Makers of electronics, medicines and food bring dust into their cleanrooms on people's clothes. They need an air shower: a small walk-through room between gowning room and cleanroom that blows one person clean with filtered air. It must never leave an open path between the two rooms during a passage, yet must let the person out at once after an emergency stop or a power cut.

It stands on a flat concrete floor in the gowning room, with its clean end sealed into the partition. The air is at 10 to 35 °C. Every surface in reach is wiped daily with alcohol and neutral detergent. Filters are changed without taking the room out of the partition. It is a middle-priced product: buyers expect a clean, sturdy look, but compare prices.

| Need | Target or limit |
|---|---|
| Yearly volume | 400 |
| Partition opening (given) | 1310 x 2110 mm |
| Height of the gowning room (given) | 2600 mm |
| Depth over everything | at most 1300 mm |
| Free standing space, doors shut | at least 650 x 650 mm |
| Clear width through each door | at least 600 mm |
| Doors | open at least 90°, with at most 50 N at the handle |
| Air speed leaving the jets | at least 15 m/s until the filters are changed |
| Final filtration | EN 1822 class H14 |
| Blowing time | adjustable up to at least 60 s |
| Supply | 380 V, three phases, neutral and earth, 50 Hz; at most 2000 W |
| Mass installed | at most 350 kg |
| Load on the floor | 1500 N at any spot |
| Load on a door handle | 400 N pull when locked, 200 N shove when open |
| Emergency stops | ISO 13850, 600 to 1700 mm above where the user stands |

## Design

**Fitting a person and the air plant into 1310 mm**

The opening fixes the outside. I take 1290 x 2100 mm, which leaves 10 mm for the sealing joint at each side and above. The person needs 650 mm clear of every knob and handle, so I start from 790 mm between the wall panels. That leaves 250 mm a side for filters and blowers.

The blowers could go in the roof instead. But a blower with its motor is about 179 mm long, and its inlet needs some 38 mm of free air. That makes 217 mm even when it is laid flat. The roof box is 110 mm high, so the chamber would drop from 1950 to about 1840 mm. The blowers therefore go low in the side boxes, one in each. A single larger one would need a duct across the roof, where lamp and switchgear already lie.

Each side box has four rooms: suction at the bottom, pressure behind a filter plate, clean air in front of it, and wiring above 1695 mm. From the panel face outward, the 250 mm go to 106 for nozzles and clean air, 69 for the filter, 4 for its squeezed gasket, 69 for the pressure room, and the sheets.

**Air**

Jets from one side would make the user turn round, so I put six nozzles on each side, in three rows, each aimed by hand up to 30°. Twelve bores of 30 mm at 25 m/s pass 12 x 0.000707 x 25 = 0.212 m³/s, or about 380 m³/h a side.

The final filter is a bought H14 panel, 610 x 610 x 69 mm. Through its 570 mm opening the air moves at only 0.33 m/s. A panel of half the area would double that speed and the pressure drop. At full flow I estimate 415 Pa for the jets, 80 for the new filter, 25 for the washable prefilter and 60 for the passages: 580 Pa. The blower's outlet of 74 x 96 mm blows into the pressure room at 15 m/s, which loses up to 135 Pa more.

A forward-curved wheel of 170 mm at 2800 rpm has a tip speed of 24.9 m/s, and gives about 1.2 x 24.9² = 744 Pa; I reckon with 730. With spent filters (400 and 150 Pa at full flow) the jets should settle near 18 m/s.

The motor has an external rotor that reaches into the wheel. With the same 125 mm motor in line behind the 62 mm wheel, terminal box and inlet gap would bring the length to about 253 mm, and only 225 mm are free between prefilter and skin. The blower stands on four rubber mounts, with a fifth near its top against sway, and joins the deck through a flexible connector.

**Two doors, one of them free**

A sliding leaf would park some 530 mm beyond the booth's side, and at the entry no wall stands there to carry it. A leaf that swings inward would sweep most of the 900 mm chamber. Both doors therefore swing outward, to 100°.

A bolt can jam while someone leans on the door. I use magnetic locks of 1800 N, which let go when the current stops. The magnet acts 670 mm from the hinge and the handle 715 mm, so a locked door holds 1800 x 670 / 715 = 1690 N at the handle. Reed switches tell the controller which door is open, and a light beam whether someone is inside. Four stop buttons in series break the supply of both locks and of the blowers' contactor.

Each leaf is two pans of 0.76 mm stainless steel bonded over honeycomb, 50 mm thick, with two flush panes. A bought overhead closer shuts it. A polyurethane buffer on the closer's arm ends the travel before arm and link come into line.

**Sheet, and what 400 a year allows**

The sheet metal in reach is wiped with alcohol and detergent, so it is 304 stainless steel, brushed or polished; only the closers' arms and links are powder-coated over it. Galvanised sheet is confined to the blowers, upstream of the H14 filter, and to the plates in the roof box.

At 400 a year the large pieces are laser-cut and folded, which asks for constant thickness, straight bends and notched corners. The side boxes' outer skins are 0.91 mm to save mass. Three ribs divide the pressure room's skin into bays of 289 mm, and under 730 Pa such a bay bulges about 1 mm.

Only the repeated small pieces earn press tools: 4800 nozzle dishes, as many retainers, and 28,800 fan blades a year. Nozzle balls are spun. Hinge pins, bushes and handle feet are turned, and the window bars are mitred aluminium extrusion. H14 filters, motors, closer bodies, locks, lamp, switchgear and fasteners are bought.

The floor is a loose 1.52 mm tread on eight tubes of 50.8 x 34.9 x 1 mm. One tube alone under 1500 N at mid-span sees 1500 x 790 / 4 = 296,000 N mm, and over a section modulus of about 1970 mm³ that is 150 MPa, against a proof stress of about 205. The tubes hang 3.6 mm clear of the concrete and sag about 2.3 mm under that load, which leaves 1.3 mm for an uneven floor.

**Putting it together in the room**

The bare base is levelled and anchored first. The side boxes come complete with blowers and are lifted on M8 eyes. Slots in their floors let each slide 2 mm either way, so that they can stand apart while the tread, door frames and roof go in, and then close up. The frames are screwed from inside the boxes, so none of their screws shows outside.

Next come the wiring, the H14 filters, the nozzle panels and the return grilles; last the sill strips, leaves, lamp and roof lid. The opening behind each nozzle panel is 620 mm wide, so a 610 mm filter passes through it from the chamber. The prefilter slides out behind the hinged grille.

**Check against the brief**

- Opening: met, 1290 x 2100 mm. The mains inlet rises to 2125 mm, but near the entry end, outside the partition.
- Gowning room: met; 475 mm stay free over the inlet for work on the roof box.
- Depth: met, 1149 mm over the handles.
- Standing space: met. It is 736 mm between the stop buttons, 750 between the handles and 722 between the closers' elbows.
- Clear doorway: met, 690 mm between the stop of the lock jamb and the closer on the open leaf.
- Doors: 100°, met. Some 13 N m of closing moment is 18 N at the handle, but EN 1154 lets a size 2 closer take up to 36 N m to open, which is 50.4 N, just over the limit. A closer with a lower guaranteed opening moment must be chosen; the opening force is to be tested.
- Jets: 18 m/s estimated with spent filters; to be tested.
- Filtration: met by the bought H14 panel; the seal of its seat is to be leak-tested in each booth.
- Blowing time: the keypad's display has room for two digits, so up to 99 s; the controller's program is still to be written, and tested with the interlock.
- Power: met. Two motors of 750 W, a 21 W lamp and a 60 W supply make 1581 W; the booth is rated at 1800 W.
- Mass: 263 kg nominal, but my sum of the pieces is nearer 300 kg. Either passes; to be weighed.
- Floor load: the joists hold, at 150 MPa; the tread over the 56 mm gaps between them is to be tested.
- Locked pull: the magnet holds four times the 400 N; the whole door is to be tested.
- Open shove: I estimate 450 N on the buffer; to be tested.
- Emergency stops: heights met, at 1160 mm above the tread inside and 1640 mm above the floor outside. In the wiring room the outer ones would sit at 1753 mm, 53 mm too high, so they share the clean rooms, which end at 1695 mm. That costs each clean room a second button, a second cable through its bulkhead, and sealant under the buttons' collars. ISO 13850 also asks for performance level c, still to be calculated, and that a reset start nothing, which the controller's program must ensure.
- Temperature: to be tested at 35 °C, with the locks switched on under their covers.
- Volume: the processes suit 400 a year; not costed.
- Wiping: 304 withstands it; paint, plastics, labels and seals in reach are to be checked against both cleaners.

Some hazards remain. Headroom under the lock is only 1813 mm above the threshold, so tall users must stoop, and everyone steps up 41 mm. Some will forget to stoop, so each lock has a rounded cover, moulded in silicone sponge with a smooth skin that can be wiped. It is 10 mm thick below and behind the magnet, which comes off the headroom, and the buffer on the swinging closer arm passes it at about 14 mm. The face that holds the door must stay bare, and a knock on that can still hurt. Arm and link fold over each other 1.2 mm apart, which leaves no room for padding: their edges are rounded to 1.5 mm and both are powder-coated yellow, though a knock on them will still hurt. The buyer must say whether this headroom will do; if not, locks and closers have to leave the head of the doorway. Each sill has a black slip-resistant strip, embossed instead of gritted so that it can be wiped, which reaches in under the shut door. It is 1 mm thick, and lips of 4 mm on the door's sweep would rub on it; they are 3 mm long and clear it by 1 mm. A power cut or an emergency stop frees both doors, so the barrier between the rooms then depends on the users. That is open too: unless the buyer agrees, one door needs a lock that holds without current. The motor's flange sizes must be held against the supplier's drawing before the cups are made.

design.py (build123d, millimetres) builds the pieces and their assembly, and ends with product, the parts list, where each made piece names the folder of its shop programs. Its other words: bodies: what moves as one, the first standing still; joins: how the copies of a body hold; joints: a tree, each at 0 in the pose drawn; stops: copies that meet at the end of a range; loops: pins that close a linkage; order: each copy with the way it comes from, and how far; show: about six seconds of the product at work; stands: false if it is held, hung or bolted down; mounted: what a wall, door or bench holds; bends: pressed aside as the other moves; carries: the load of its use; yearly: how many are made in a year; spec: the ratings, loads, sizes and flows of such a product; drives: what moves each axis; tools: tool points with their payload; harnesses: wires and cables with their ends, holds and runs, cut to length. Part 1 of 6:

FILE: design.py
"""Single-person stainless steel air shower: two side boxes with blower, filters and six nozzles each, a roof box, two interlocked doors."""
from collections import namedtuple
from math import acos, asin, atan2, ceil, cos, degrees, radians, sin, sqrt, tan

from build123d import *


# ---------------------------------------------------------------- sizes
# Stock sheet
THIN, SKIN, SHEET, STOUT, STRAP, PLATE, HINGE_T = 0.76, 0.91, 1.21, 1.52, 1.9, 3.04, 3.42
TAPPED = {4: 4.76, 5: 6.35, 6: 6.35}  # plate that gives each thread a diameter's length
FRAME_T, PAN_T, CHEEK_T, TREAD_T = SHEET, THIN, SHEET, STOUT
LONG_R = 2.5  # inner radius of the pieces that are folded on the long brake
HEM, CORNER_GAP = 8, 0.2
TRAY_PLAY, PAN_PLAY = 0.45, 0.6  # at each side of a tray in its shell, and of a door's inner pan, where the glue fills it
POST_D, POST_H, LAMP_POST_H = 7.1, 5, 4  # self-clinching standoffs M4, which take the pull of the screws through a gasket
PANEL_FOAM, PANEL_GAP = 6, POST_H - SHEET  # wall gaskets, free and squeezed
HEPA_FOAM, HEPA_GAP = 6, 4
CLEAR = {3: 3.4, 4: 4.5, 5: 5.5, 6: 6.6, 8: 9}  # ISO 273 clearance holes
RIVET_D, RIVET_HOLE, WASHER_T = 4, 4.1, 1
CLINCH = {4: (5.4, 7.9, 2), 5: (6.4, 8.7, 2), 6: (8.7, 11, 4)}  # self-clinching nuts: hole, body, height

# Booth
WIDTH, DEPTH, HEIGHT = 1290, 1000, 2100
BASE_H, COLUMN_W, HEADER_H, FRAME_FACE = 40, 218, 145, 32
CHAMBER_H, FRAME_D = 1950, 90
X_OUT, Y_END = WIDTH / 2, DEPTH / 2
X_BOX = X_OUT - COLUMN_W
X_JAMB = X_BOX - FRAME_FACE
Y_WALL = Y_END - FRAME_D
Z_FRAME = HEIGHT - HEADER_H
Z_HEAD = Z_FRAME - FRAME_FACE
Z_CEILING = BASE_H + CHAMBER_H

# Base frame
RAIL_W, RAIL_SCREW = 48, 28
ANCHOR_D, ANCHOR_ACCESS, ANCHOR_Y = 12, 31, 305  # the bare base is shimmed level and anchored with M10 bolts before the boxes go on
BASE_SCREW_YS, BOX_SHIFT = (-370, -240, 240, 370), 2  # each box slides so far either way, to let frames and roof in and close up on them
JOISTS, JOIST_PITCH, SILL_JOIST_W, TREAD_PLAY = 8, 107, 32, 1
JOIST_W, JOIST_H, JOIST_WALL, JOIST_R, JOIST_VENT = 50.8, 34.925, 1, 2, 3

# Side box, given for the right one
X_WALL = X_JAMB + SHEET + PANEL_GAP
X_SKIN, Y_SKIN, X_LIP = X_OUT - SKIN, Y_END - SKIN, X_BOX + SKIN
X_CAP, Y_TRAY = X_LIP + 2 * TRAY_PLAY, Y_SKIN - TRAY_PLAY
SHELL_LIP, WALL_FOOT, FLANGE, CAP_FLANGE = 88, 22, 20, 36
Z_DECK, Z_UPPER = 540, 1695
WALL_RIVETS, WALL_RIVET_PITCH = 7, 290
CONDUIT_D, CONDUIT_WALL, CONDUIT_X, CONDUIT_Y, CONDUIT_OVER = 25.4, 1, 610, 450, 12
SHELL_RIB_L, SHELL_RIBS = 990, 3
LIFT_L, LIFT_W, LIFT_LEG = 209, 28, 24
LIFT_THREAD, WELD_NUT = 8, (10.5, 14, 6.5)  # for DIN 580 eye bolts; DIN 929 pilot, flats and height
Z_BEAM, BEAM_L, BEAD = 518, 45, 6
Y_INNER_STOP, Z_INNER_STOP = 373, 1200  # within the 600 to 1700 over the tread that ISO 13850 asks

# Wall panels
PANEL_W, PANEL_LAP, HANGER_PITCH = 680, 30, 428
NOZZLE_PANEL_H, Z_NOZZLES, NOZZLE_PANEL_SCREWS = 1070, 1150, (4, 5)
UPPER_PANEL_H, Z_UPPER_PANEL, UPPER_PANEL_SCREWS = 250, 1845, (4, 2)
RIB_L, RIB_H = 600, 25
KEYPAD_W, KEYPAD_H, KEYPAD_DROP = 170, 80, 40
KEYPAD_BOARD, BOARD_T, BOARD_EDGE, STANDOFF_H = (130, 64), 1.6, 5, 10
DISPLAY, DISPLAY_AT, STATUS_AT, STATUS_PITCH = (26, 19), (-30, 10), (30, 12), 12
DISPLAY_WINDOW, DISPLAY_WINDOW_T = (96, 28), 1
KEY_D, KEY_PITCH, KEY_ROW = 15, 28, -22

# Nozzles
NOZZLE_COLUMN_PITCH, NOZZLE_ROW_PITCH = 440, 400
NOZZLE_BORE, NOZZLE_FLANGE, NOZZLE_HOLE, NOZZLE_PCD, NOZZLE_SWIVEL = 30, 160, 126, 144, 30
BALL_R, BALL_WRAP, SPOUT_REACH, BALL_BLEND = 40, 138, 50, 5
DISH_DEPTH, DISH_FLOOR_R, SEAT_R, SEAT_RING_D, SEAT_RING_T = 20, 47, 33.5, 86, 1.5
LINER_BORE, LINER_CORD, LINER_SQUEEZE, RETAINER_BORE = 75, 6, 0.8, 77
LINER_R = (LINER_BORE + LINER_CORD) / 2
BALL_DEPTH = DISH_DEPTH + SEAT_RING_T + sqrt(BALL_R**2 - SEAT_R**2)
LINER_DEPTH = BALL_DEPTH + sqrt((BALL_R + LINER_CORD / 2 - LINER_SQUEEZE) ** 2 - LINER_R**2)

# Filters: EN 1822 H14 panel and G4 mat
HEPA, HEPA_D, HEPA_RIM, PACK_D, PROFILE_T = 610, 69, 20, 50, 1.5
X_SEAT, X_SEAT_FOOT, Z_SEAT_KNEE = 574, 510, 680
X_HEPA, Z_HEPA = X_SEAT - HEPA_GAP - HEPA_D, (Z_SEAT_KNEE + Z_UPPER) / 2
CLAMP_AT, CLAMP_PITCH, CLAMP_W, CLAMP_TOE, CLAMP_HEEL, CLAMP_BOLT = 321, 400, 36, 29, 26, 90
CLAMP_H, SLEEVE_D, SLEEVE_WALL = X_SEAT - SKIN - X_HEPA, 9.525, 1.5
HEPA_PLAY, HEPA_HEADROOM = 3, 5  # at each side of the filter, and over it
CRADLE_D, CRADLE_FOOT, UPRIGHT_L = 50, 46, 1006
PREFILTER_W, PREFILTER_H, PREFILTER_D, PREFILTER_RIM, PREFILTER_FOAM, PREFILTER_GAP = 460, 360, 18, 15, 6, 4.4
MAT_W, MAT_H, MAT_T, MESH_WIRE, MESH_PITCH = PREFILTER_W - 2 * PROFILE_T, PREFILTER_H - 2 * PROFILE_T, 12, 1.6, 50
GUIDE_L, GUIDE_FOOT, GUIDE_LIP, GUIDE_PLAY = 340, 14, 12, 0.5

# Return grille
GRILLE_W, GRILLE_H, GRILLE_LAP, Z_GRILLE, GRILLE_OPEN = 620, 440, 20, 280, 100
GRILLE_SLOT, GRILLE_SLOT_PITCH, GRILLE_SLOTS = (60, 6), (70, 16), (6, 20)
BUTT_L, BUTT_T, BUTT_KNUCKLE, BUTT_PITCH, BUTT_HOLES = 50, 3, 8, 200, 30  # the tread tilts out past the lower hinge
BUTT_DOOR_HOLE, BUTT_WALL_HOLE, GRILLE_POST_W, GRILLE_POST_D, GRILLE_POST_L = 36, 18, 26, 22, 470
BUTT_X, BUTT_Y = X_JAMB - BUTT_KNUCKLE / 2, GRILLE_W / 2 + 4
CATCH_Y, CATCH_L, CATCH_FLATS, CATCH_SQUARE, CAM_REACH, CAM_W, CAM_T, CAM_RAMP = -263, 12, 14, 7, 42, 18, 3, (7, 2.5)

# Blower, along its axis from the back of the motor cup's flange
X_FAN, Z_FAN = 524, 316
MOTOR_WATTS, SHAFT_WATTS, MOTOR_AMPS, MOTOR_RPM = 750, 520, 1.35, 2800  # an external-rotor motor, which reaches into the wheel
ROTOR_D, MOTOR_L, STATOR_D, STATOR_L, SHAFT_D = 102, 125, 80, 105, 17
MOTOR_FLANGE, MOTOR_FLANGE_T, MOTOR_PCD, MOTOR_SPIGOT = 104, 14, 90, 70
ROTOR_FLANGE, ROTOR_FLANGE_T, ROTOR_FLANGE_AT, ROTOR_PCD = 126, 5, 78, 115
TERMINAL_BOX, BOX_DEPTH, BOX_WALL, BOX_BOSS, GLAND_AT, GLAND_H = 54, 28, 3, 8, 15.5, 25
CUP_T, CUP_DEPTH, CUP_FLOOR_R, CUP_MOUTH_R, CUP_FLANGE, CUP_PCD, WHEEL_HOLE = 2, 70, 60, 68, 212, 194, 174
CUP_BORE = MOTOR_SPIGOT + 0.3
SCROLL_W, SCROLL_TOP, SCROLL_GROWTH, CHEEK_RIM = 74, 104, 18, 10
TONGUE_AT, TONGUE_ANGLE, TONGUE_R = 62, 35, 10
SCROLL_SIDE = SCROLL_TOP + 3 * SCROLL_GROWTH
CONNECTOR_H, CONNECTOR_FLANGE, CONNECTOR_WALL, CONNECTOR_FOLD = 50, 3, 1.5, 5
SCROLL_NECK = Z_DECK - CONNECTOR_H - CHEEK_T - Z_FAN
SCROLL_FROM = CUP_T + CHEEK_T
SCROLL_TO = SCROLL_FROM + SCROLL_W + CHEEK_T
OUTLET_L, OUTLET_RIM = SCROLL_SIDE - TONGUE_AT, 18
INLET_R, INLET_BELL, INLET_FLANGE_R = 65, 10, 90
GUARD_RINGS, GUARD_SPOKES, GUARD_PITCH, GUARD_WEB, GUARD_T = 6, 12, 10.5, 2.5, 2.28
WHEEL_R, WHEEL_EYE_R, BLADES, BLADE_L, BLADE_PCD = 85, 68, 36, 60, 156
BLADE_BACK, BLADE_LEG, BLADE_R, BLADE_SET, BLADE_TURN = 11.5, 4, 5, 24, 90
TAB_W, TAB_FOLD, TAB_R, TAB_TAPER, TAB_PLAY = 5, 3.5, 0.25, 1, 0.3
MOUNT_D, MOUNT_H, MOUNT_PITCH = 20, 25, 280
STAY_RISE, STAY_W, STAY_RIM = 136, 60, 18  # the upper mount over the blower's axis, its stay, and the sheet beyond its hole
FOOT_L, FOOT_TOP, FOOT_W, FOOT_HOLE = 320, 150, 50, 36
Z_FOOT = BASE_H + SHEET + MOUNT_H
FOOT_H = Z_FAN - CUP_FLANGE / 2 - 4 - Z_FOOT

# Doors, given for the entry; the exit is its mirror image
DOOR_GAP, SILL_GAP, STRIP_T = 5, 5, 1  # a slip-resistant strip lies on each sill
LEAF_W, LEAF_H = 2 * (X_JAMB - DOOR_GAP), Z_HEAD - DOOR_GAP - BASE_H - SILL_GAP
Z_LEAF = BASE_H + SILL_GAP + LEAF_H / 2
LEAF_T, LEAF_RETURN, CORE_IN, DOOR_OPEN = 50, 12, 11, 100
Y_LEAF = -Y_END + LEAF_T
SEAL_W, SEAL_T, SEAL_GAP, SEAL_WALL, SEAL_IN, SWEEP_W, SWEEP_GAP = 10, 5.5, 4, 1, 9, 14, 1
STOP_W, FRAME_LIP, FRAME_SCREW_IN = 18, 22, 12
JAMB_SCREW_ZS, HEAD_SCREW_XS = (300, 800, 1300, 1830), (-150, 150)
Z_SOFFIT = Z_HEAD - STOP_W
WINDOW_W, WINDOW_H, WINDOW_R, WINDOW_BORDER, Z_WINDOW = 406, 1074, 40, 23, 1187
SIGHT_W, SIGHT_H = WINDOW_W - 2 * WINDOW_BORDER, WINDOW_H - 2 * WINDOW_BORDER
PANE_T, PANE_PLAY, GLAZING_T, GLAZING_W, WINDOW_BAR, REBATE_W = 4, 3, 2, 10, 34, WINDOW_BORDER + 1
SETTING_BLOCK, SETTING_PITCH = (50, REBATE_W - WINDOW_BORDER + PANE_PLAY, 5), 200
HINGE_ZS, HINGE_L, HINGE_BORE = (207, 1406, 1752), 100, 13
HINGE_OUT, HINGE_FLAP, HINGE_CRANK, HINGE_COLLAR = 13, 48, 45, 2
JOURNAL_D, JOURNAL_L, JOURNAL_ROOT = 10.2, 28, 1
HINGE_HOLES, HINGE_BACKING = ((25, -14), (25, 14), (39, 0)), (32, 70)  # from the pin and along it
HINGE_HALF, HINGE_SINK = HINGE_L / 2 - HINGE_COLLAR, 9
HINGE_SHANK, HINGE_COLLAR_D, PIN_D, PIN_TIP, BUSH_DEPTH = HINGE_BORE + 0.04, 19, JOURNAL_D - 0.2, 3, JOURNAL_L + 2
BUSH_SHANK = HINGE_BORE + 0.08  # pressed into the reamed eye, which closes its bore by 0.1; the leaf's weight keeps it on its collar
HINGE_X, HINGE_Y = X_JAMB - DOOR_GAP / 2, -Y_END - HINGE_OUT
HANDLE_X, Z_HANDLE, HANDLE_CENTRES, HANDLE_D, ROSE_D = -322, 875, 215, 25.4, 38
HANDLE_OUT, HANDLE_BEND, HANDLE_WALL, ROSE_H, COLLAR_D, GROOVE_D, SPACER_D = 62, 40, 2, 10, 16, 13, 12.7
ROSE_R, SPIGOT_D, SPIGOT_L, SOCKET_BORE, COLLAR_BORE, GROOVE_W = 1.5, HANDLE_D - 2 * HANDLE_WALL - 0.2, 8, COLLAR_D + 0.5, 6.4, 5.2
SPACER_WALL, CORE_T = 2, LEAF_T - 2 * PAN_T

# Closer, lock and door switch
CLOSER, CLOSER_HOLES, CLOSER_OFF, PINION_SQUARE, PINION_RISE = (180, 46, 42), (164, 20), 25, 9, 6
PINION = Vector(HINGE_X - 255, Y_LEAF + CLOSER[2] / 2)
SHOE_PIN = Vector(HINGE_X - 275, Y_LEAF + 65)
ARM_L, ARM_ANGLE, ARM_W, ARM_T, ARM_R, LINK_T, PIVOT_D = 244, 168, 26, 4.76, 1.5, TAPPED[6], 8
PIVOT_L, PIVOT_BUSH, LUG_REACH = 6, (10, PIVOT_D, 4), 60
ELBOW = PINION + Vector(ARM_L, 0).rotate(Axis.Z, ARM_ANGLE)
LINK_L = (SHOE_PIN - ELBOW).length
SHOE_HOLES, SHOE_SINK, SHOE_RIM, PACKER_T = 50, 11.2, 12, 6.35
BUFFER_D, BUFFER_H, BUFFER_SLEEVE_D, BUFFER_SLEEVE_L = 30, 7.5, 19.05, 8
Z_SHOE = Z_SOFFIT - PACKER_T
Z_LINK = Z_SHOE - PIVOT_L - LINK_T
Z_ARM = Z_LINK - PIVOT_L
Z_CLOSER = Z_ARM - PINION_RISE - CLOSER[1] / 2
LOCK, LOCK_X, LOCK_HOLES, LOCK_SINK, SOFFIT_BACKING_W = (170, 22, 41), -277, 150, 7, 24
PAD_T, PAD_FRONT, PAD_END, PAD_R = 10, 7, 6, 6  # the lock's cover: below and behind the magnet, in front of it, past its ends, and its edges
ARMATURE, ARMATURE_FLOAT, ARMATURE_PIN_D, ARMATURE_PIN_HOLE, ARMATURE_PIN_PITCH = (130, 33, 11), 2, 4, 5, 100
Y_SOFFIT = Y_LEAF + ARMATURE_FLOAT + ARMATURE[2] + LOCK[1] / 2
Z_ARMATURE = Z_SOFFIT - LOCK[2] / 2 - 1
REED_X, REED_D, REED_L, DOOR_CABLE_X, DOOR_CABLE_Y, LOCK_NIPPLE = -330, 10, 20, -270, 55 - Y_END, (9, 10)
REED_WING, REED_BARB = 12, 0.5

# Fittings on the columns
X_FITTINGS, FITTING_PITCH = X_OUT - COLUMN_W / 2, 86
X_COLUMN, Z_COLUMN_STOP, Z_LAMPS = 525, 1640, 1839  # the stop lies in the clean room, under the 1700 of ISO 13850; the lamps lie in the wiring room
PANEL_HOLE = 22.3  # IEC 60947-5-1
LENS_D, MUSHROOM_D, STOP_COLLAR_D = 29, 40, 60
STOP_COLLAR_H, STOP_BEZEL_H, STOP_TRAVEL, STOP_L, INDICATOR_L, CLAMP_SPACING = 7, 7, 4, 50, 45, 10
TAG, TAG_DROP = (48, 17), 24
RATING_PLATE, Z_RATING_PLATE, NOTICE, Z_NOTICE, X_LABELS = (127, 90), 1472, (149, 82), 1501, 530
STICKER, STICKER_X, Z_STICKER = (33, 53), -165, 970

# Roof box
ROOF_LIP, HEADER_LIP, HEADER_PLAY, ROOF_SCREW_YS, LID_SCREW_YS = 24, 10, 0.5, (-300, 0, 300), (-375, -125, 125, 375)
LAMP_FLANGE, LAMP_HOLE, LAMP_HOLES, LAMP_FLANGE_T, LAMP_FOAM = 290, 250, 272, 4, 4
LAMP_DRIVER, VENT_X = (90, 40, 42), 245
SPEAKER_AT, SPEAKER, SPEAKER_HOLES = (230, -345), 66, 54
GEAR_RISE, GEAR_FOOT = 15, 18
POWER_PLATE, POWER_AT, CONTROL_PLATE, CONTROL_AT = (590, 200), (95, 288), (220, 160), (0, -290)
GROMMET_HOLE, GROMMET_Y, MAINS_GROMMET_Y, Z_GROMMET = 25, 157, 250, 2015
Z_ROOF = Z_CEILING + SHEET
Z_GEAR = Z_ROOF + GEAR_RISE

# Supply, in the left side box at its entry end; the main switch lies in a pocket, within the 600 to 1900 that IEC 60204-1 asks
MAINS_Y, MAINS_THREAD, MAINS_H, MAINS_DEPTH, MAINS_PCD = -322, 25, 25, 32, 13
ISOLATOR, ISOLATOR_PLATE, ISOLATOR_HOLES, ISOLATOR_BOSS, ISOLATOR_CLAMPS = (64, 58, 56), (88, 88, 4), 74, 12, 45
POCKET_W, POCKET_D, Y_POCKET, Z_POCKET = 140, 40, -230, 1840

# Switchgear: one rail between two ducts
DIN_W, DIN_H, DIN_END = 35, 7.5, 20  # EN 60715 rail
DIN_L, DIN_X = 570, 100
DUCT_W, DUCT_H, DUCT_WALL, DUCT_SLOT, DUCT_PITCH, DUCT_BARB = 25, 60, 1.5, 6, 12.5, 0.6
DUCT_LS, DUCT_XS, DUCT_Y, DUCT_SCREW_COUNTS = (350, 525), (-2.5, 127.5), 85, (3, 4)
POLE_H, COIL_H = 18, 38  # main and auxiliary terminals over the rail
SWITCHGEAR = {  # width, length, height over the rail; terminals in front, behind, and behind on the upper tier
    "End stop": (8, 44, 32, "", "", ""),
    "Supply terminals": (31, 48, 40, "1 2 3 4 5", "1b 2b 3b 4b 5b", ""),
    "Earth terminals": (31, 48, 40, "1 2 3 4 5", "1b 2b 3b 4b 5b", ""),
    "Control terminals": (43, 48, 40, "1 2 3 4 5 6 7", "1b 2b 3b 4b 5b 6b 7b", ""),
    "Blower terminals": (19, 48, 40, "1 2 3", "1b 2b 3b", ""),
    "Neutral terminals": (19, 48, 40, "1 2 3", "1b 2b 3b", ""),
    "Lamp terminals": (19, 48, 40, "1 2 3", "1b 2b 3b", ""),
    "Motor earth terminals": (19, 48, 40, "1 2 3", "1b 2b 3b", ""),
    "Main breaker": (72, 81, 68, "1 3 5 7", "2 4 6 8", ""),
    "Branch breaker": (18, 81, 68, "2", "1", ""),
    "Fuse holder": (18, 78, 58, "2", "1", ""),
    "Lamp relay": (18, 81, 64, "1", "2", "A1 A2"),
    "DC supply": (53, 90, 55, "L N", "V+ V- V-2", ""),
    "Contactor": (45, 77, 76, "2 4 6", "1 3 5", "A2 A1 13 14"),
    "Overload relay": (45, 76, 72, "2 4 6", "1 3 5", "96 95")}
RAIL_ROW = {  # from the left, by the marks of the circuit
    "E1": "End stop", "X1": "Supply terminals", "Q1": "Main breaker", "XE": "Earth terminals", "XN": "Neutral terminals", "Q2": "Branch breaker",
    "K2": "Lamp relay", "Q3": "Branch breaker", "G1": "DC supply", "K1": "Contactor", "X4": "Blower terminals", "XM1": "Motor earth terminals",
    "F1": "Overload relay", "X2": "Lamp terminals", "F3": "Fuse holder", "X3": "Control terminals", "F2": "Overload relay",
    "XM2": "Motor earth terminals", "E2": "End stop"}

# Sockets of the boards: the middle of the mouth, the way it faces, and the nets from pin 1
CONTROLLER = (160, 110)
EDGE_X, EDGE_Y = CONTROLLER[0] / 2, CONTROLLER[1] / 2
CONTROLLER_SOCKETS = {
    "J1": (48, EDGE_Y, 90, "24V_IN GND +24V LAMP STOP_OK READY RUN RUNNING"),
    "J2": (-EDGE_X, 0, 180, "+24V ENTRY_RED +24V ENTRY_GREEN +24V STOP_1 STOP_1 STOP_2 +24V GND BEAM +5V TO_KEYPAD FROM_KEYPAD GND GND"),
    "J3": (EDGE_X, 0, 0, "+24V EXIT_RED +24V EXIT_GREEN STOP_2 STOP_3 STOP_3 STOP_OK +24V GND"),
    "J4": (-40, -EDGE_Y, 270, "ENTRY_LOCK GND +24V ENTRY_SHUT"),
    "J5": (-40, EDGE_Y, 90, "EXIT_LOCK GND +24V EXIT_SHUT"),
    "J6": (EDGE_X, -35, 0, "SPEAKER_A SPEAKER_B")}
KEYPAD_SOCKETS = {
    "J1": (-48, -15, 0, "+5V TO_KEYPAD FROM_KEYPAD GND GND"),
    "J2": (56, 0, 0, "GND KEY_STOP KEY_BLOW KEY_LIGHT KEY_UP KEY_DOWN")}
TAIL_X = KEYPAD_BOARD[0] / 2 + 8

# Cable ways
TIE_BASE, LARGE_TIE_BASE, TIE_H, TRIM_L, TRIM_H, TRIM_T = 20, 40, 5.5, 30, 9, 1.5
MOTOR_CABLE_D, LIGHT_CABLE_D, LINK_D, LEAD_D, LOOM_DS = 10, 6, 8, 4.5, (13, 11)  # across each bundle
X_PAST_LAMP, X_LINK_WAY, X_LOOM_JOG, X_EXIT_WAY, Y_GEAR_TIES, Y_LINK_WAY = -180, 268, 345, -408, 203, -181
Z_MOTOR_WAY, Y_COLUMN_WAY, X_BEAM_WAY, Z_KEYPAD_WAY, LOOP_L, LOOP_R = 1800, 390, 480, 1745, 350, 55
X_MAINS_WAY, X_STOP_WAY, Y_STOP_WAY, STOP_GROMMET_HOLE = -620, 490, 460, 12
X_ROOF_EARTH, EARTH_NUT_H, RING_T = -255, 4.7, 0.8
LUG_SEAT = SHEET + WASHER_T + EARTH_NUT_H  # a washer keeps the earth nut off the stud's plain neck
CABLE_DS = {"5x1.5": 8.8, "4x0.75": 6.4, "3x0.75": 5.7, "4x0.25 screened": 5.3, "3x0.25": 4.3, "2x0.25": 4.3}
CABLE_BEND, CORD_BEND, WIRE_BEND, WIRE_PITCH, LAYERS, JUMPER, SOCKET_H = 50, 30, 8, 3, 6, 110, 7
STIFF = {"ferrule": 5, "ring M5": 11, "solder": 1, "pluggable": 10, "JST XH": 2.8}  # from a terminal to where its wire can bend

X, Y, Z = Vector(1, 0, 0), Vector(0, 1, 0), Vector(0, 0, 1)
Device, Tie = namedtuple("Device", "copy kind place"), namedtuple("Tie", "host seat at along")
Station = namedtuple("Station", "at along name role entry", defaults=(None, None, None))  # on a cable's way; one without a name only guides it
STANDING, HANGING = (Align.CENTER, Align.CENTER, Align.MIN), (Align.CENTER, Align.CENTER, Align.MAX)


# ---------------------------------------------------------------- places
def on(x, y, z, axis=Z, across=None):
    """A place whose own z runs along axis, and its own x along across."""
    return Location(Plane((x, y, z), x_dir=across or (Y if axis.X else X), z_dir=axis))


def behind(places, grip):
    """Where the nuts sit for screws at places."""
    return [p * Pos(0, 0, -grip) * Rot(180, 0, 0) for p in places]


def within(home, places):
    return [home * p for p in places]


def corners(length, width):
    return [Pos(x * length / 2, y * width / 2) for x in (-1, 1) for y in (-1, 1)]


def bolt_circle(diameter, count, start=45):
    return [Rot(0, 0, start + 360 * k / count) * Pos(diameter / 2, 0) for k in range(count)]


def panel_screws(height, counts):
    """Screws at even steps round a wall panel, in the middle of its gasket."""
    across, up = counts
    return [Pos((PANEL_W - PANEL_LAP - HEM) * (i / (across - 1) - 0.5), (height - PANEL_LAP - HEM) * (j / (up - 1) - 0.5))
            for i in range(across) for j in range(up) if i in (0, across - 1) or j in (0, up - 1)]


def both_sides(*places):
    """Places in the right side box, for the left box and then the right."""
    return [side * p for side in (LEFT, Pos()) for p in places]


def at_exit(place):
    """The exit door's place for a piece that is symmetric about its own XZ plane."""
    plane = Plane(place)
    origin, across, axis = (Vector(v.X, -v.Y, v.Z) for v in (plane.origin, plane.x_dir, plane.z_dir))
    return on(*origin, axis, across)


def both_doors(*places):
    return [*places, *map(at_exit, places)]


def picture_frame(width, height):
    """Four mitred bars, each along its own y with its own x pointing outward: two uprights, then two crossbars."""
    return [Rot(0, 0, turn) * Pos(reach / 2, 0) for turn, reach in ((0, width), (180, width), (90, height), (270, height))]


def in_line(count, span):
    """Places at even steps along x."""
    return [Pos(span * (k / (count - 1) - 0.5), 0) for k in range(count)]


def line_up():
    """The copy, kind and place for each mark of the circuit; the row is centred on its rail."""
    devices, widths = {}, [SWITCHGEAR[kind][0] + 0.5 for kind in RAIL_ROW.values()]
    for k, (mark, kind) in enumerate(RAIL_ROW.items()):
        count = sum(device.kind == kind for device in devices.values()) + 1
        devices[mark] = Device(f"{kind}-{count}", kind, DIN_RAIL * Pos(sum(widths[:k]) + (widths[k] - sum(widths)) / 2, 0, DIN_H))
    return devices


def on_rail(kind):
    return [device.place for device in DEVICES.values() if device.kind == kind]


def terminals(kind):
    """The wire entries of a device by their names, each with its own z pointing out."""
    width, length, _, front, rear, upper = SWITCHGEAR[kind]
    return {name: on(width * ((k + 0.5) / len(names.split()) - 0.5), side * length / 2, z, Y * side)
            for names, side, z in ((front, -1, POLE_H), (rear, 1, POLE_H), (upper, 1, COIL_H)) for k, name in enumerate(names.split())}


def ties(host, bundle, axis, along, *spots):
    """Tie mounts on a face of host that looks along axis, and the middle of the bundle over each."""
    return [Tie(host, on(*spot, axis, along), Vector(spot) + axis * (TIE_H + bundle / 2), along) for spot in spots]


def box_ties(k, s):
    """The mounts in one side box: the motor cable goes to one end of it, the signals to the end with the lamps."""
    def on_skin(bundle, along, *spots):
        return ties(SHELLS[k], bundle, X * -s, along, *((s * X_SKIN, s * y, z) for y, z in spots))

    return {"motor drop": on_skin(MOTOR_CABLE_D, Z, (s * GROMMET_Y, Z_MOTOR_WAY + 100)),
            "earth": on_skin(WIRE_PITCH, Z, (s * GROMMET_Y, Z_KEYPAD_WAY)),
            "motor": on_skin(MOTOR_CABLE_D, Y, *((y, Z_MOTOR_WAY) for y in (90, -15, -120, -225, -330) if y < s * GROMMET_Y)),
            "blower": on_skin(MOTOR_CABLE_D, Y, (100 - CONDUIT_Y, Z_FAN)),
            "loom": on_skin(LOOM_DS[k], Y, *((y, Z_GROMMET) for y in (-80, 40, 160, 280) if y > CABLE_BEND - s * GROMMET_Y)),
            "column": on_skin(LOOM_DS[k], Z, *((Y_COLUMN_WAY, Z_LAMPS + (n - 0.5) * FITTING_PITCH) for n in (2, 1, 0))),
            "keypad": [] if k else on_skin(LIGHT_CABLE_D, Y, (Y_COLUMN_WAY - 115, Z_KEYPAD_WAY)),
            "mains": [] if k else on_skin(MOTOR_CABLE_D, Z, (80, 1950)) + ties(CAPS[k], MOTOR_CABLE_D, -Z, Y, *((X_MAINS_WAY, y, HEIGHT - SHEET) for y in (40, 140))),
            "stop": ties(SHELLS[k], LEAD_D, Y * -s, Z, *((s * X_STOP_WAY, s * Y_SKIN, z) for z in (1590, 1470, 1350))),
            "beam": ties(f"Deck-{k + 1}", LEAD_D, -Z, Y, *((s * X_BEAM_WAY, s * y, Z_DECK) for y in (100, 190, 280)))}


def roof_ties(bundle, along, *spots):
    return ties("Ceiling-1", bundle, Z, along, *((x, y, Z_ROOF) for x, y in spots))


def gear_tie(bundle, *marks):
    """Takes a cable's pull in front of the devices that it serves."""
    x = sum(DEVICES[mark].place.position.X for mark in marks) / len(marks)
    return ties("Power plate-1", bundle, Z, Y, (x, Y_GEAR_TIES, Z_GEAR))


def heading(a, b):
    return degrees(atan2(b.Y - a.Y, b.X - a.X))


def elbow_angle(door):
    """The angle between the closer's arm and link when the door stands open so far."""
    hinge = Vector(HINGE_X, HINGE_Y)
    span = (hinge + (PINION - hinge).rotate(Axis.Z, door) - SHOE_PIN).length
    return degrees(acos((ARM_L**2 + LINK_L**2 - span**2) / (2 * ARM_L * LINK_L)))


LEFT, OVER = Rot(0, 0, 180), Rot(180, 0, 0)

SILLS = both_doors(Pos(0, FRAME_D / 2 - Y_END, BASE_H) * OVER)
SILL_STRIPS = both_doors(Pos(0, FRAME_D / 2 - Y_END, BASE_H))
RAILS = [Pos(X_JAMB, 0, 0), Pos(X_OUT, 0, 0) * LEFT]
BASE_SCREWS = [rail * Pos(RAIL_SCREW, y, BASE_H + SHEET) for rail in RAILS for y in BASE_SCREW_YS]
ANCHORS = [rail * Pos(RAIL_SCREW, y) for rail in RAILS for y in (-ANCHOR_Y, ANCHOR_Y)]
VENT_HOLE = on(X_JAMB - JOIST_W, 0, -JOIST_H / 2, -Z)
FLOOR_PLUGS = within(Pos(0, 0, BASE_H + SHEET / 2), ANCHORS)

SHELLS, CAPS = ([f"{side} {name}-1" for side in ("Left", "Right")] for name in ("side shell", "box cap"))
SHELL, WALL = Pos(X_OUT, 0, BASE_H), Pos(X_WALL, 0, BASE_H)
BOX_FLOOR, DECK, UPPER_BULKHEAD = (Pos(X_SKIN, 0, z) for z in (BASE_H, Z_DECK, Z_UPPER))
CAP = Pos((X_CAP + X_SKIN) / 2, 0, HEIGHT) * OVER
LIFTS = [on(X_FITTINGS, s * (Y_TRAY - SHEET - LIFT_W / 2), HEIGHT - SHEET, -Z, Y * -s) for s in (-1, 1)]
SKIN_RIBS = [on(X_SKIN, 0, Z_DECK + (k + 1) * (Z_UPPER - Z_DECK) / (SHELL_RIBS + 1), -X, Y) for k in range(SHELL_RIBS)]
CONDUITS = [Pos(CONDUIT_X, y, Z_DECK - CONDUIT_OVER) for y in (-CONDUIT_Y, CONDUIT_Y)]
CONDUIT_L = Z_UPPER - Z_DECK + 2 * CONDUIT_OVER
MOTOR_BUSHES, SENSOR_BUSHES = ([c * OVER, c * Pos(0, 0, CONDUIT_L)] for c in CONDUITS)
SEAM_BEADS = [BOX_FLOOR, DECK * Pos(0, 0, FLANGE) * OVER, UPPER_BULKHEAD]
LIP_BEAD = Pos(X_LIP, 0, BASE_H)
RIVETS = [on(X_BOX - SHEET, s * (Y_WALL + WALL_FOOT / 2 + 1), BASE_H + CHAMBER_H / 2 + (k - (WALL_RIVETS - 1) / 2) * WALL_RIVET_PITCH, -X)
          for s in (-1, 1) for k in range(WALL_RIVETS)]
BOX_EARTH = Pos(X_FITTINGS, 0, Z_UPPER)
BEAM = on(X_WALL, 0, Z_BEAM, -X)
COLUMN_STOP, GREEN_LAMP, RED_LAMP = (on(X_COLUMN, Y_END, z, Y, -X) for z in (Z_COLUMN_STOP, Z_LAMPS, Z_LAMPS + FITTING_PITCH))
INNER_STOP = on(X_WALL, Y_INNER_STOP, Z_INNER_STOP, -X)
STOP_GROMMETS = [Pos(x, y, Z_UPPER + SHEET / 2) for x, y in ((X_STOP_WAY, Y_STOP_WAY), (X_COLUMN, Y_COLUMN_WAY))]  # for the inner stop and the column's
STOPS = both_sides(COLUMN_STOP) + both_sides(INNER_STOP)

NOZZLE_PANEL, UPPER_PANEL, GRILLE = (on(X_JAMB, 0, z, -X, -Y) for z in (Z_NOZZLES, Z_UPPER_PANEL, Z_GRILLE))
NOZZLE_SPOTS = [Pos(i * NOZZLE_COLUMN_PITCH / 2, j * NOZZLE_ROW_PITCH) for i in (-1, 1) for j in (-1, 0, 1)]
NOZZLES = within(NOZZLE_PANEL, NOZZLE_SPOTS)
NOZZLE_BOLTS = bolt_circle(NOZZLE_PCD, 3, 90)
NOZZLE_STUDS = [n * b for n in NOZZLES for b in NOZZLE_BOLTS]
NOZZLE_PANEL_HOLES, UPPER_PANEL_HOLES = panel_screws(NOZZLE_PANEL_H, NOZZLE_PANEL_SCREWS), panel_screws(UPPER_PANEL_H, UPPER_PANEL_SCREWS)
PANEL_SCREWS = within(NOZZLE_PANEL, NOZZLE_PANEL_HOLES) + within(UPPER_PANEL, UPPER_PANEL_HOLES)
HANGER_HOLES = within(Pos(0, NOZZLE_PANEL_HOLES[-1].position.Y), in_line(2, HANGER_PITCH))
HANGERS = within(NOZZLE_PANEL, HANGER_HOLES)
KEYPAD_PANEL = LEFT * UPPER_PANEL
KEYPAD = KEYPAD_PANEL * Pos(0, -KEYPAD_DROP)
KEYPAD_HOLES, STATUS_LAMPS = corners(*(s - 2 * BOARD_EDGE for s in KEYPAD_BOARD)), within(Pos(*STATUS_AT), corners(2 * STATUS_PITCH, STATUS_PITCH))
KEYPAD_POSTS, KEYPAD_SEAT = within(KEYPAD * OVER, KEYPAD_HOLES), KEYPAD * Pos(0, 0, -STANDOFF_H - BOARD_T)
DISPLAY_WINDOW_SEAT = KEYPAD * Pos(0, DISPLAY_AT[1]) * OVER

FILTER_PLATE = Pos(X_SEAT, 0, Z_HEPA)
SEAT_TOP, SEAT_KNEE, SEAT_FOOT, SEAT_STEP = Z_UPPER - Z_HEPA, Z_SEAT_KNEE - Z_HEPA, Z_DECK + SHEET - Z_HEPA, X_SEAT_FOOT - X_SEAT
HEPA_FILTER = on(X_HEPA, 0, Z_HEPA, X)
CLAMPS = [on(X_HEPA, j * CLAMP_PITCH / 2, Z_HEPA + HEPA_HEADROOM / 2 + s * CLAMP_AT, -X, Z * s) for s in (-1, 1) for j in (-1, 1)]
SEAT_FRAME = within(on(X_SEAT, 0, Z_HEPA, -X), picture_frame(HEPA + 2 * HEPA_PLAY, HEPA + HEPA_HEADROOM))
UPRIGHTS, CRADLES = SEAT_FRAME[:2], within(Pos(0, 0, HEPA_HEADROOM / 2), SEAT_FRAME[2:])
CLAMP_BOLTS = behind(CLAMPS, X_SEAT + SKIN - X_HEPA)
PREFILTER_SEAT, PREFILTER = (on(X_JAMB + SHEET + gap, 0, Z_GRILLE, X) for gap in (0, PREFILTER_GAP))
GUIDES = within(PREFILTER_SEAT, [picture_frame(PREFILTER_W + 2 * GUIDE_PLAY, PREFILTER_H)[k] for k in (0, 1, 3)])
BUTTS = [on(BUTT_X, BUTT_Y, Z_GRILLE + j * BUTT_PITCH / 2, -X, -Y) for j in (-1, 1)]
GRILLE_POST = on(X_WALL + SHEET, BUTT_Y + BUTT_WALL_HOLE, (BASE_H + FLANGE + Z_DECK) / 2, X)
BUTT_DOOR_SCREWS = [b * Pos(BUTT_DOOR_HOLE, j * BUTT_HOLES / 2, BUTT_X - X_JAMB + BUTT_T) for b in BUTTS for j in (-1, 1)]
BUTT_WALL_SCREWS = [b * Pos(-BUTT_WALL_HOLE, j * BUTT_HOLES / 2, BUTT_X - X_WALL + BUTT_T) for b in BUTTS for j in (-1, 1)]
CATCH = on(X_JAMB, CATCH_Y, Z_GRILLE, -X, -Y)
CAM = CATCH * Pos(0, 0, -CATCH_L - 0.1)

FAN = on(X_FAN, 0, Z_FAN, X)
MOTOR = FAN * Pos(0, 0, CUP_T - CUP_DEPTH)
MOTOR_SCREWS, CUP_SCREWS = behind(within(MOTOR, bolt_circle(MOTOR_PCD, 4)), CUP_T), within(FAN * OVER, bolt_circle(CUP_PCD, 4))
OUTLET = Pos(X_FAN + SCROLL_FROM + SCROLL_W / 2, TONGUE_AT + OUTLET_L / 2, Z_FAN + SCROLL_NECK)
OUTLET_HOLES, CONNECTOR = corners(SCROLL_W + OUTLET_RIM, OUTLET_L + OUTLET_RIM), OUTLET * Pos(0, 0, CHEEK_T + CONNECTOR_H / 2)
CONNECTOR_SCREWS = [end * Pos(0, 0, CONNECTOR_FLANGE - CONNECTOR_H / 2) * hole for end in (CONNECTOR, CONNECTOR * OVER) for hole in OUTLET_HOLES]
FEET = [Pos(X_FAN + reach, 0, Z_FOOT) for reach in (CUP_T, SCROLL_TO + STRAP)]
FOOT_HOLES = [Pos(-FOOT_HOLE, s * MOUNT_PITCH / 2) for s in (-1, 1)]
FOOT_MOUNTS, UPPER_MOUNT = [foot * hole for foot in FEET for hole in FOOT_HOLES], FAN * Pos(0, STAY_RISE, SCROLL_TO) * OVER
MOUNTS, MOUNT_SCREWS = [*FOOT_MOUNTS, UPPER_MOUNT], [*within(Pos(0, 0, STRAP), FOOT_MOUNTS), UPPER_MOUNT * Pos(0, 0, CHEEK_T)]
STAY = Pos(UPPER_MOUNT.position + X * MOUNT_H)
MOTOR_GLAND = on(-TERMINAL_BOX / 2, 0, -GLAND_AT, -X)
MOTOR_BOARD, GLAND_SEAL = MOTOR_GLAND * Pos(0, 0, BOX_WALL - TERMINAL_BOX), MOTOR_GLAND * Pos(0, 0, GLAND_H - 10)
WHEEL = MOTOR * Pos(0, 0, ROTOR_FLANGE_AT)
BLADE_SPOTS = [spot * Rot(0, 0, BLADE_SET) for spot in bolt_circle(BLADE_PCD, BLADES, 0)]

LOCK_JAMB, HINGE_JAMB = (on(s * X_BOX, -Y_END, Z_FRAME, Y, X * s) for s in (-1, 1))
HEAD = on(0, -Y_END, Z_FRAME, Y, Z)
JAMB_SCREWS = [on(s * X_LIP, -Y_END + FRAME_SCREW_IN, z, X * s) for s in (-1, 1) for z in JAMB_SCREW_ZS]
HEAD_SCREWS = [Pos(x, -Y_END + FRAME_SCREW_IN, Z_FRAME + SKIN) for x in HEAD_SCREW_XS]
SEAL_L = Z_HEAD - SEAL_IN - SEAL_W / 2 - BASE_H
JAMB_SEALS = [on(s * (X_JAMB - SEAL_IN), Y_LEAF + SEAL_GAP, BASE_H + SEAL_L / 2, -Y, X * s) for s in (-1, 1)]
HEAD_SEAL = on(0, Y_LEAF + SEAL_GAP, Z_HEAD - SEAL_IN, -Y, Z)
OUTER_PAN, INNER_PAN = on(0, -Y_END, Z_LEAF, Y), on(0, Y_LEAF, Z_LEAF, -Y)
CORE = OUTER_PAN * Pos(0, 0, PAN_T)
WINDOW_FACES = [on(0, -Y_END, Z_WINDOW, Y), on(0, Y_LEAF, Z_WINDOW, -Y, -X)]
WINDOW_BARS = within(WINDOW_FACES[0] * Pos(0, 0, LEAF_T / 2), picture_frame(SIGHT_W, SIGHT_H))
SETTING_BLOCKS = [Pos(s * SETTING_PITCH / 2, 0, PANE_PLAY - (WINDOW_H + SETTING_BLOCK[1]) / 2) * face for face in WINDOW_FACES for s in (-1, 1)]
HINGES = [Pos(HINGE_X, HINGE_Y, z) for z in HINGE_ZS]
FRAME_FLAPS, LEAF_FLAPS = ([on(HINGE_X, HINGE_Y, z - s * (HINGE_COLLAR + HINGE_HALF / 2), Y, X * s) for z in HINGE_ZS] for s in (1, -1))
FLAP_SCREWS = [on(DOOR_GAP / 2 - HINGE_T, along, reach, -X) for reach, along in HINGE_HOLES]
BACKING = on(DOOR_GAP / 2, 0, HINGE_OUT + FRAME_T + LONG_R + HINGE_BACKING[0] / 2, X, Z)
HINGE_BACKINGS = [f * BACKING * Pos(0, 0, t) for flaps, t in ((FRAME_FLAPS, FRAME_T), (LEAF_FLAPS, PAN_T)) for f in flaps]
FRAME_FLAP_SCREWS, LEAF_FLAP_SCREWS = ([f * s for f in flaps for s in FLAP_SCREWS] for flaps in (FRAME_FLAPS, LEAF_FLAPS))
HANDLES = [on(HANDLE_X, -Y_END, Z_HANDLE, -Y), on(HANDLE_X, Y_LEAF, Z_HANDLE, Y)]
OUTER_ROSES, INNER_ROSES = ([h * Pos(0, s * HANDLE_CENTRES / 2) for s in (-1, 1)] for h in HANDLES)
CLOSER_BODY = on(PINION.X + CLOSER_OFF, Y_LEAF, Z_CLOSER, Y)
CLOSER_SCREWS = within(CLOSER_BODY * Pos(0, 0, 8), corners(*CLOSER_HOLES))
SHOE = on(SHOE_PIN.X, Y_SOFFIT, Z_SHOE, Z, Y)
SHOE_SCREWS = [SHOE * Pos(0, s * SHOE_HOLES / 2, -ARM_T) * OVER for s in (-1, 1)]
ARM = Pos(PINION.X, PINION.Y, Z_ARM + ARM_T / 2) * Rot(0, 0, ARM_ANGLE)
LINK = Pos(ELBOW.X, ELBOW.Y, Z_LINK) * Rot(0, 0, heading(ELBOW, SHOE_PIN))
LUG = Pos(ARM_L, 0) * Rot(0, 0, 180 + elbow_angle(DOOR_OPEN) + degrees(asin((ARM_W + BUFFER_D) / 2 / LUG_REACH))) * Pos(LUG_REACH, 0)
PIVOTS = [LINK * OVER, LINK * Pos(LINK_L, 0, LINK_T)]
MAGNET = Pos(LOCK_X, Y_SOFFIT, Z_SOFFIT)
LOCK_SCREWS = [MAGNET * Pos(s * LOCK_HOLES / 2, 0, LOCK_SINK - LOCK[2]) * OVER for s in (-1, 1)]
LOCK_LEADS = Pos(DOOR_CABLE_X, Y_SOFFIT, Z_SOFFIT)
LOCK_COVER = on(LOCK_X, Y_SOFFIT, Z_SOFFIT, Z, Y)
ARMATURE_SEAT, ARMATURE_PINS = on(LOCK_X, Y_LEAF, Z_ARMATURE, Y), in_line(2, ARMATURE_PIN_PITCH)
REED = on(REED_X, -Y_END + LEAF_T / 2, Z_HEAD, -Z)
REED_MAGNET = on(REED_X, -Y_END + LEAF_T / 2, Z_HEAD - DOOR_GAP)

CEILING, HEADER, LID = Pos(0, 0, Z_CEILING), Pos(0, -Y_END, Z_FRAME), Pos(0, 0, HEIGHT)
ROOF_SCREWS = [on(X_CAP - SHEET, y, HEIGHT - CAP_FLANGE + 12, -X) for y in ROOF_SCREW_YS]
LID_SCREWS = both_sides(*(Pos(X_CAP - ROOF_LIP / 2, y, HEIGHT) for y in LID_SCREW_YS))
LAMP = CEILING * Pos(0, 0, LAMP_POST_H)
LAMP_POSTS = within(CEILING, corners(LAMP_HOLES, LAMP_HOLES))
LAMP_INLET = LAMP * on(LAMP_DRIVER[0] / 2, 0, LAMP_DRIVER[2] - 12, X)
LOUDSPEAKER, POWER, CONTROL = (Pos(*at, Z_ROOF) for at in (SPEAKER_AT, POWER_AT, CONTROL_AT))
SPEAKER_STUDS, SPEAKER_TAGS = within(LOUDSPEAKER, corners(SPEAKER_HOLES, SPEAKER_HOLES)), LOUDSPEAKER * on(-30, 0, 11, -X)
GEAR_STUDS = [home * c for home, (l, w) in ((POWER, POWER_PLATE), (CONTROL, CONTROL_PLATE)) for c in corners(l - 40, w + GEAR_FOOT + 2)]
DIN_RAIL, DIN_HOLES = Pos(DIN_X, POWER_AT[1], Z_GEAR), in_line(3, DIN_L - 2 * DIN_END)
DUCTS = [Pos(x, POWER_AT[1] + side * DUCT_Y, Z_GEAR) for x, side in zip(DUCT_XS, (-1, 1))]
DUCT_HOLES = [in_line(count, length - 4 * DUCT_PITCH) for count, length in zip(DUCT_SCREW_COUNTS, DUCT_LS)]
POWER_SCREWS = [home * hole * Pos(0, 0, grip) for home, holes, grip in zip([DIN_RAIL, *DUCTS], [DIN_HOLES, *DUCT_HOLES], (1, DUCT_WALL, DUCT_WALL)) for hole in holes]
POWER_NUTS = [on(screw.position.X, screw.position.Y, Z_GEAR - SHEET, -Z) for screw in POWER_SCREWS]
DEVICES = line_up()
CONTROLLER_HOLES = [Pos(0, s * (EDGE_Y - BOARD_EDGE)) * hole for s in (-1, 1) for hole in in_line(3, 2 * (EDGE_X - BOARD_EDGE))]
CONTROLLER_POSTS = within(CONTROL * Pos(0, 0, GEAR_RISE - SHEET), CONTROLLER_HOLES)
CONTROLLER_SEAT = CONTROL * Pos(0, 0, GEAR_RISE - SHEET + STANDOFF_H)
ROOF_EARTH = Pos(X_ROOF_EARTH, Y_GEAR_TIES, Z_CEILING)
SIDE_GROMMETS = both_sides(*(on(X_CAP - SHEET / 2, y, Z_GROMMET, -X) for y in (-GROMMET_Y, GROMMET_Y))) + [on(SHEET / 2 - X_CAP, MAINS_GROMMET_Y, Z_GROMMET, X)]
HEADER_GROMMETS = both_doors(Pos(DOOR_CABLE_X, DOOR_CABLE_Y, Z_FRAME + SKIN / 2))
TRIMS = [Pos(x, s * (Y_WALL + (SKIN - SHEET) / 2), Z_CEILING + FLANGE) for x, s in ((CONTROLLER_SOCKETS["J4"][0], -1), (X_EXIT_WAY, 1))]
POCKET = on(POCKET_D - X_SKIN, Y_POCKET, Z_POCKET, -X, -Y)
MAIN_SWITCH = POCKET * Pos(0, 0, SKIN)
MAIN_SWITCH_SCREWS = within(MAIN_SWITCH * Pos(0, 0, ISOLATOR_PLATE[2]), corners(ISOLATOR_HOLES, ISOLATOR_HOLES))
LINE_SIDE, LOAD_SIDE = (MAIN_SWITCH * on(s * ISOLATOR[0] / 2, 0, -ISOLATOR_CLAMPS, X * s) for s in (1, -1))
MAINS_INLET, MAINS_CLAMPS = Pos(LINE_SIDE.position.X, MAINS_Y, HEIGHT), behind(bolt_circle(MAINS_PCD, 5, 0), MAINS_DEPTH)
EARTHS = [*both_sides(BOX_EARTH), ROOF_EARTH]

BOX_TIES = [box_ties(0, -1), box_ties(1, 1)]
ROOF_TIES = {  # mains in the rear half of the roof, signals in the front half
    "left motor": gear_tie(MOTOR_CABLE_D, "F1", "XM1") + roof_ties(MOTOR_CABLE_D, X, *((x, GROMMET_Y) for x in (100, -45, -190, -335))),
    "right motor": gear_tie(MOTOR_CABLE_D, "F2", "XM2"),
    "lamp": gear_tie(LIGHT_CABLE_D, "X2") + roof_ties(LIGHT_CABLE_D, Y, (DEVICES["X2"].place.position.X, 100)),
    "link": gear_tie(LINK_D, "F3", "X3") + roof_ties(LINK_D, Y, *((X_LINK_WAY, y) for y in (100, 0, -100)))
    + roof_ties(LINK_D, X, *((x, Y_LINK_WAY) for x in (210, 125))),
    "mains": roof_ties(MOTOR_CABLE_D, Y, (-345, 310)) + roof_ties(MOTOR_CABLE_D, X, (-260, 367)),
    **{f"{side} loom": roof_ties(bundle, X, *((s * x, CONTROL_AT[1]) for x in (185, 270))) + roof_ties(bundle, Y, (s * X_LOOM_JOG, (CONTROL_AT[1] - GROMMET_Y) / 2))
       for side, s, bundle in zip(("left", "right"), (-1, 1), LOOM_DS)},
    "entry door": ties("Entry header-1", LEAD_D, Z, X, *((x, DOOR_CABLE_Y, Z_FRAME + SKIN) for x in (-200, -80))),
    "exit door": ties("Exit header-1", LEAD_D, Z, X, (-330, -DOOR_CABLE_Y, Z_FRAME + SKIN)) + roof_ties(LEAD_D, Y, (X_EXIT_WAY, 340), (X_EXIT_WAY, 120))
    + roof_ties(LEAD_D, X, (-300, 0)) + roof_ties(LEAD_D, Y, (X_PAST_LAMP, -100)) + roof_ties(LEAD_D, X, (-120, -GROMMET_Y))}
LARGE_TIES, SMALL_TIES = ([tie for ways in rooms for way in ways.values() for tie in way] for rooms in (BOX_TIES, [ROOF_TIES]))
TIES = {f"{name}-{k + 1}": tie for name, kind in (("Large tie mount", LARGE_TIES), ("Tie mount", SMALL_TIES)) for k, tie in enumerate(kind)}

# ---------------------------------------------------------------- sketches and features that many pieces share
def outline(*points):
    """A closed sketch through points (u, v); (u, v, r) rounds that corner."""
    spots, ends, edges = [Vector(*p[:2]) for p in points], [], []
    for k, (spot, point) in enumerate(zip(spots, points)):
        if len(point) == 2:
            ends.append((spot, spot))
            continue
        back, ahead = ((spots[i % len(spots)] - spot).normalized() for i in (k - 1, k + 1))
        half = acos(back.dot(ahead)) / 2
        reach, bulge = point[2] / tan(half), point[2] / sin(half) - point[2]
        ends.append((spot + back * reach, spot + ahead * reach))
        edges.append(Edge.make_three_point_arc(ends[-1][0], spot + (back + ahead).normalized() * bulge, ends[-1][1]))
    edges += [Edge.make_line(a[1], b[0]) for a, b in zip(ends, ends[1:] + ends[:1]) if (a[1] - b[0]).length > 1e-6]
    face = Face(Wire(edges))
    return face if face.normal_at().Z > 0 else -face


def symmetric(*half):
    """An outline from its right half."""
    return outline(*half, *((-u, *rest) for u, *rest in half[::-1]))


def folded(t, *points, radius=None):
    """The section of sheet t that lies to the left of the line through points; a bend's inner radius is its point's third number, radius, or t."""
    spots = [Vector(*p[:2]) for p in points]
    ways = [(b - a).normalized() for a, b in zip(spots, spots[1:])]
    near, far = [], []
    for k, (spot, point) in enumerate(zip(spots, points)):
        before, after = ways[max(k - 1, 0)], ways[min(k, len(ways) - 1)]
        other = spot + Z.cross(before + after) * (t / (1 + before.dot(after)))
        r = point[2] if len(point) > 2 else radius or t
        radii = ((), ()) if k in (0, len(ways)) else ((r + t,), (r,)) if before.cross(after).Z > 0 else ((r,), (r + t,))
        near.append((spot.X, spot.Y, *radii[0]))
        far.append((other.X, other.Y, *radii[1]))
    return outline(*near, *far[::-1])


def channel(t, width, height, radius=None):
    return folded(t, (-width / 2, height), (-width / 2, 0), (width / 2, 0), (width / 2, height), radius=radius)


def fold_tray(t, length, width, height, radius=None):
    """A blank with its four edges folded up and its corners notched."""
    bend = t + (radius or t)
    extrude(Plane.XZ * channel(t, length, height, radius), width / 2 - bend, both=True)
    extrude(Plane.YZ * channel(t, width, height, radius), length / 2 - bend, both=True)


def close_corners(t, length, width, height, radius=None):
    """Widens a tray's flanges beyond their bends until they all but meet."""
    bend, short = t + (radius or t), 2 * (t + CORNER_GAP)
    with Locations((0, 0, bend)):
        with GridLocations(length - t, 0, 2, 1):
            Box(t, width - short, height - bend, align=STANDING)
        with GridLocations(0, width - t, 1, 2):
            Box(length - short, t, height - bend, align=STANDING)


def turn(section):
    """A section of (radius, height) revolved about z."""
    revolve(Plane.XZ * section, Axis.Z)


def pierce(d, places, home=Pos(), reach=8):
    """Holes along the axes of places; home is where the piece stands among them."""
    with Locations(*within(home.inverse(), places)):
        Cylinder(d / 2, 2 * reach, mode=Mode.SUBTRACT)


def cut_out(width, height, radius, place, home=Pos(), reach=8):
    """A window with round corners."""
    shape = outline(*((x * width / 2, y * height / 2, radius) for x, y in ((-1, -1), (1, -1), (1, 1), (-1, 1))))
    extrude(home.inverse() * place * shape, reach, both=True, mode=Mode.SUBTRACT)


def mitre(y, way):
    """Cuts a bar along y at 45 degrees through (0, y), longer toward +x; way is the side that falls off."""
    split(bisect_by=Plane((0, y, 0), z_dir=(-1, way, 0)), keep=Keep.BOTTOM)


def hexagon(flats, z=0):
    return Pos(0, 0, z) * outline(*((p.position.X, p.position.Y) for p in bolt_circle(flats / cos(radians(30)), 6, 0)))


def mirrored(part):
    """The exit door's piece from the entry door's."""
    with BuildPart() as other:
        add(part)
        mirror(about=Plane.XZ, mode=Mode.REPLACE)
    return other.part


def flat_gasket(width, height, rim, t, radius=3, holes=()):
    with BuildPart() as gasket:
        with BuildSketch():
            RectangleRounded(width, height, radius)
            RectangleRounded(width - 2 * rim, height - 2 * rim, max(radius - rim, 3), mode=Mode.SUBTRACT)
        extrude(amount=t)
        if holes:
            pierce(POST_D + 0.4, holes)
    return gasket.part
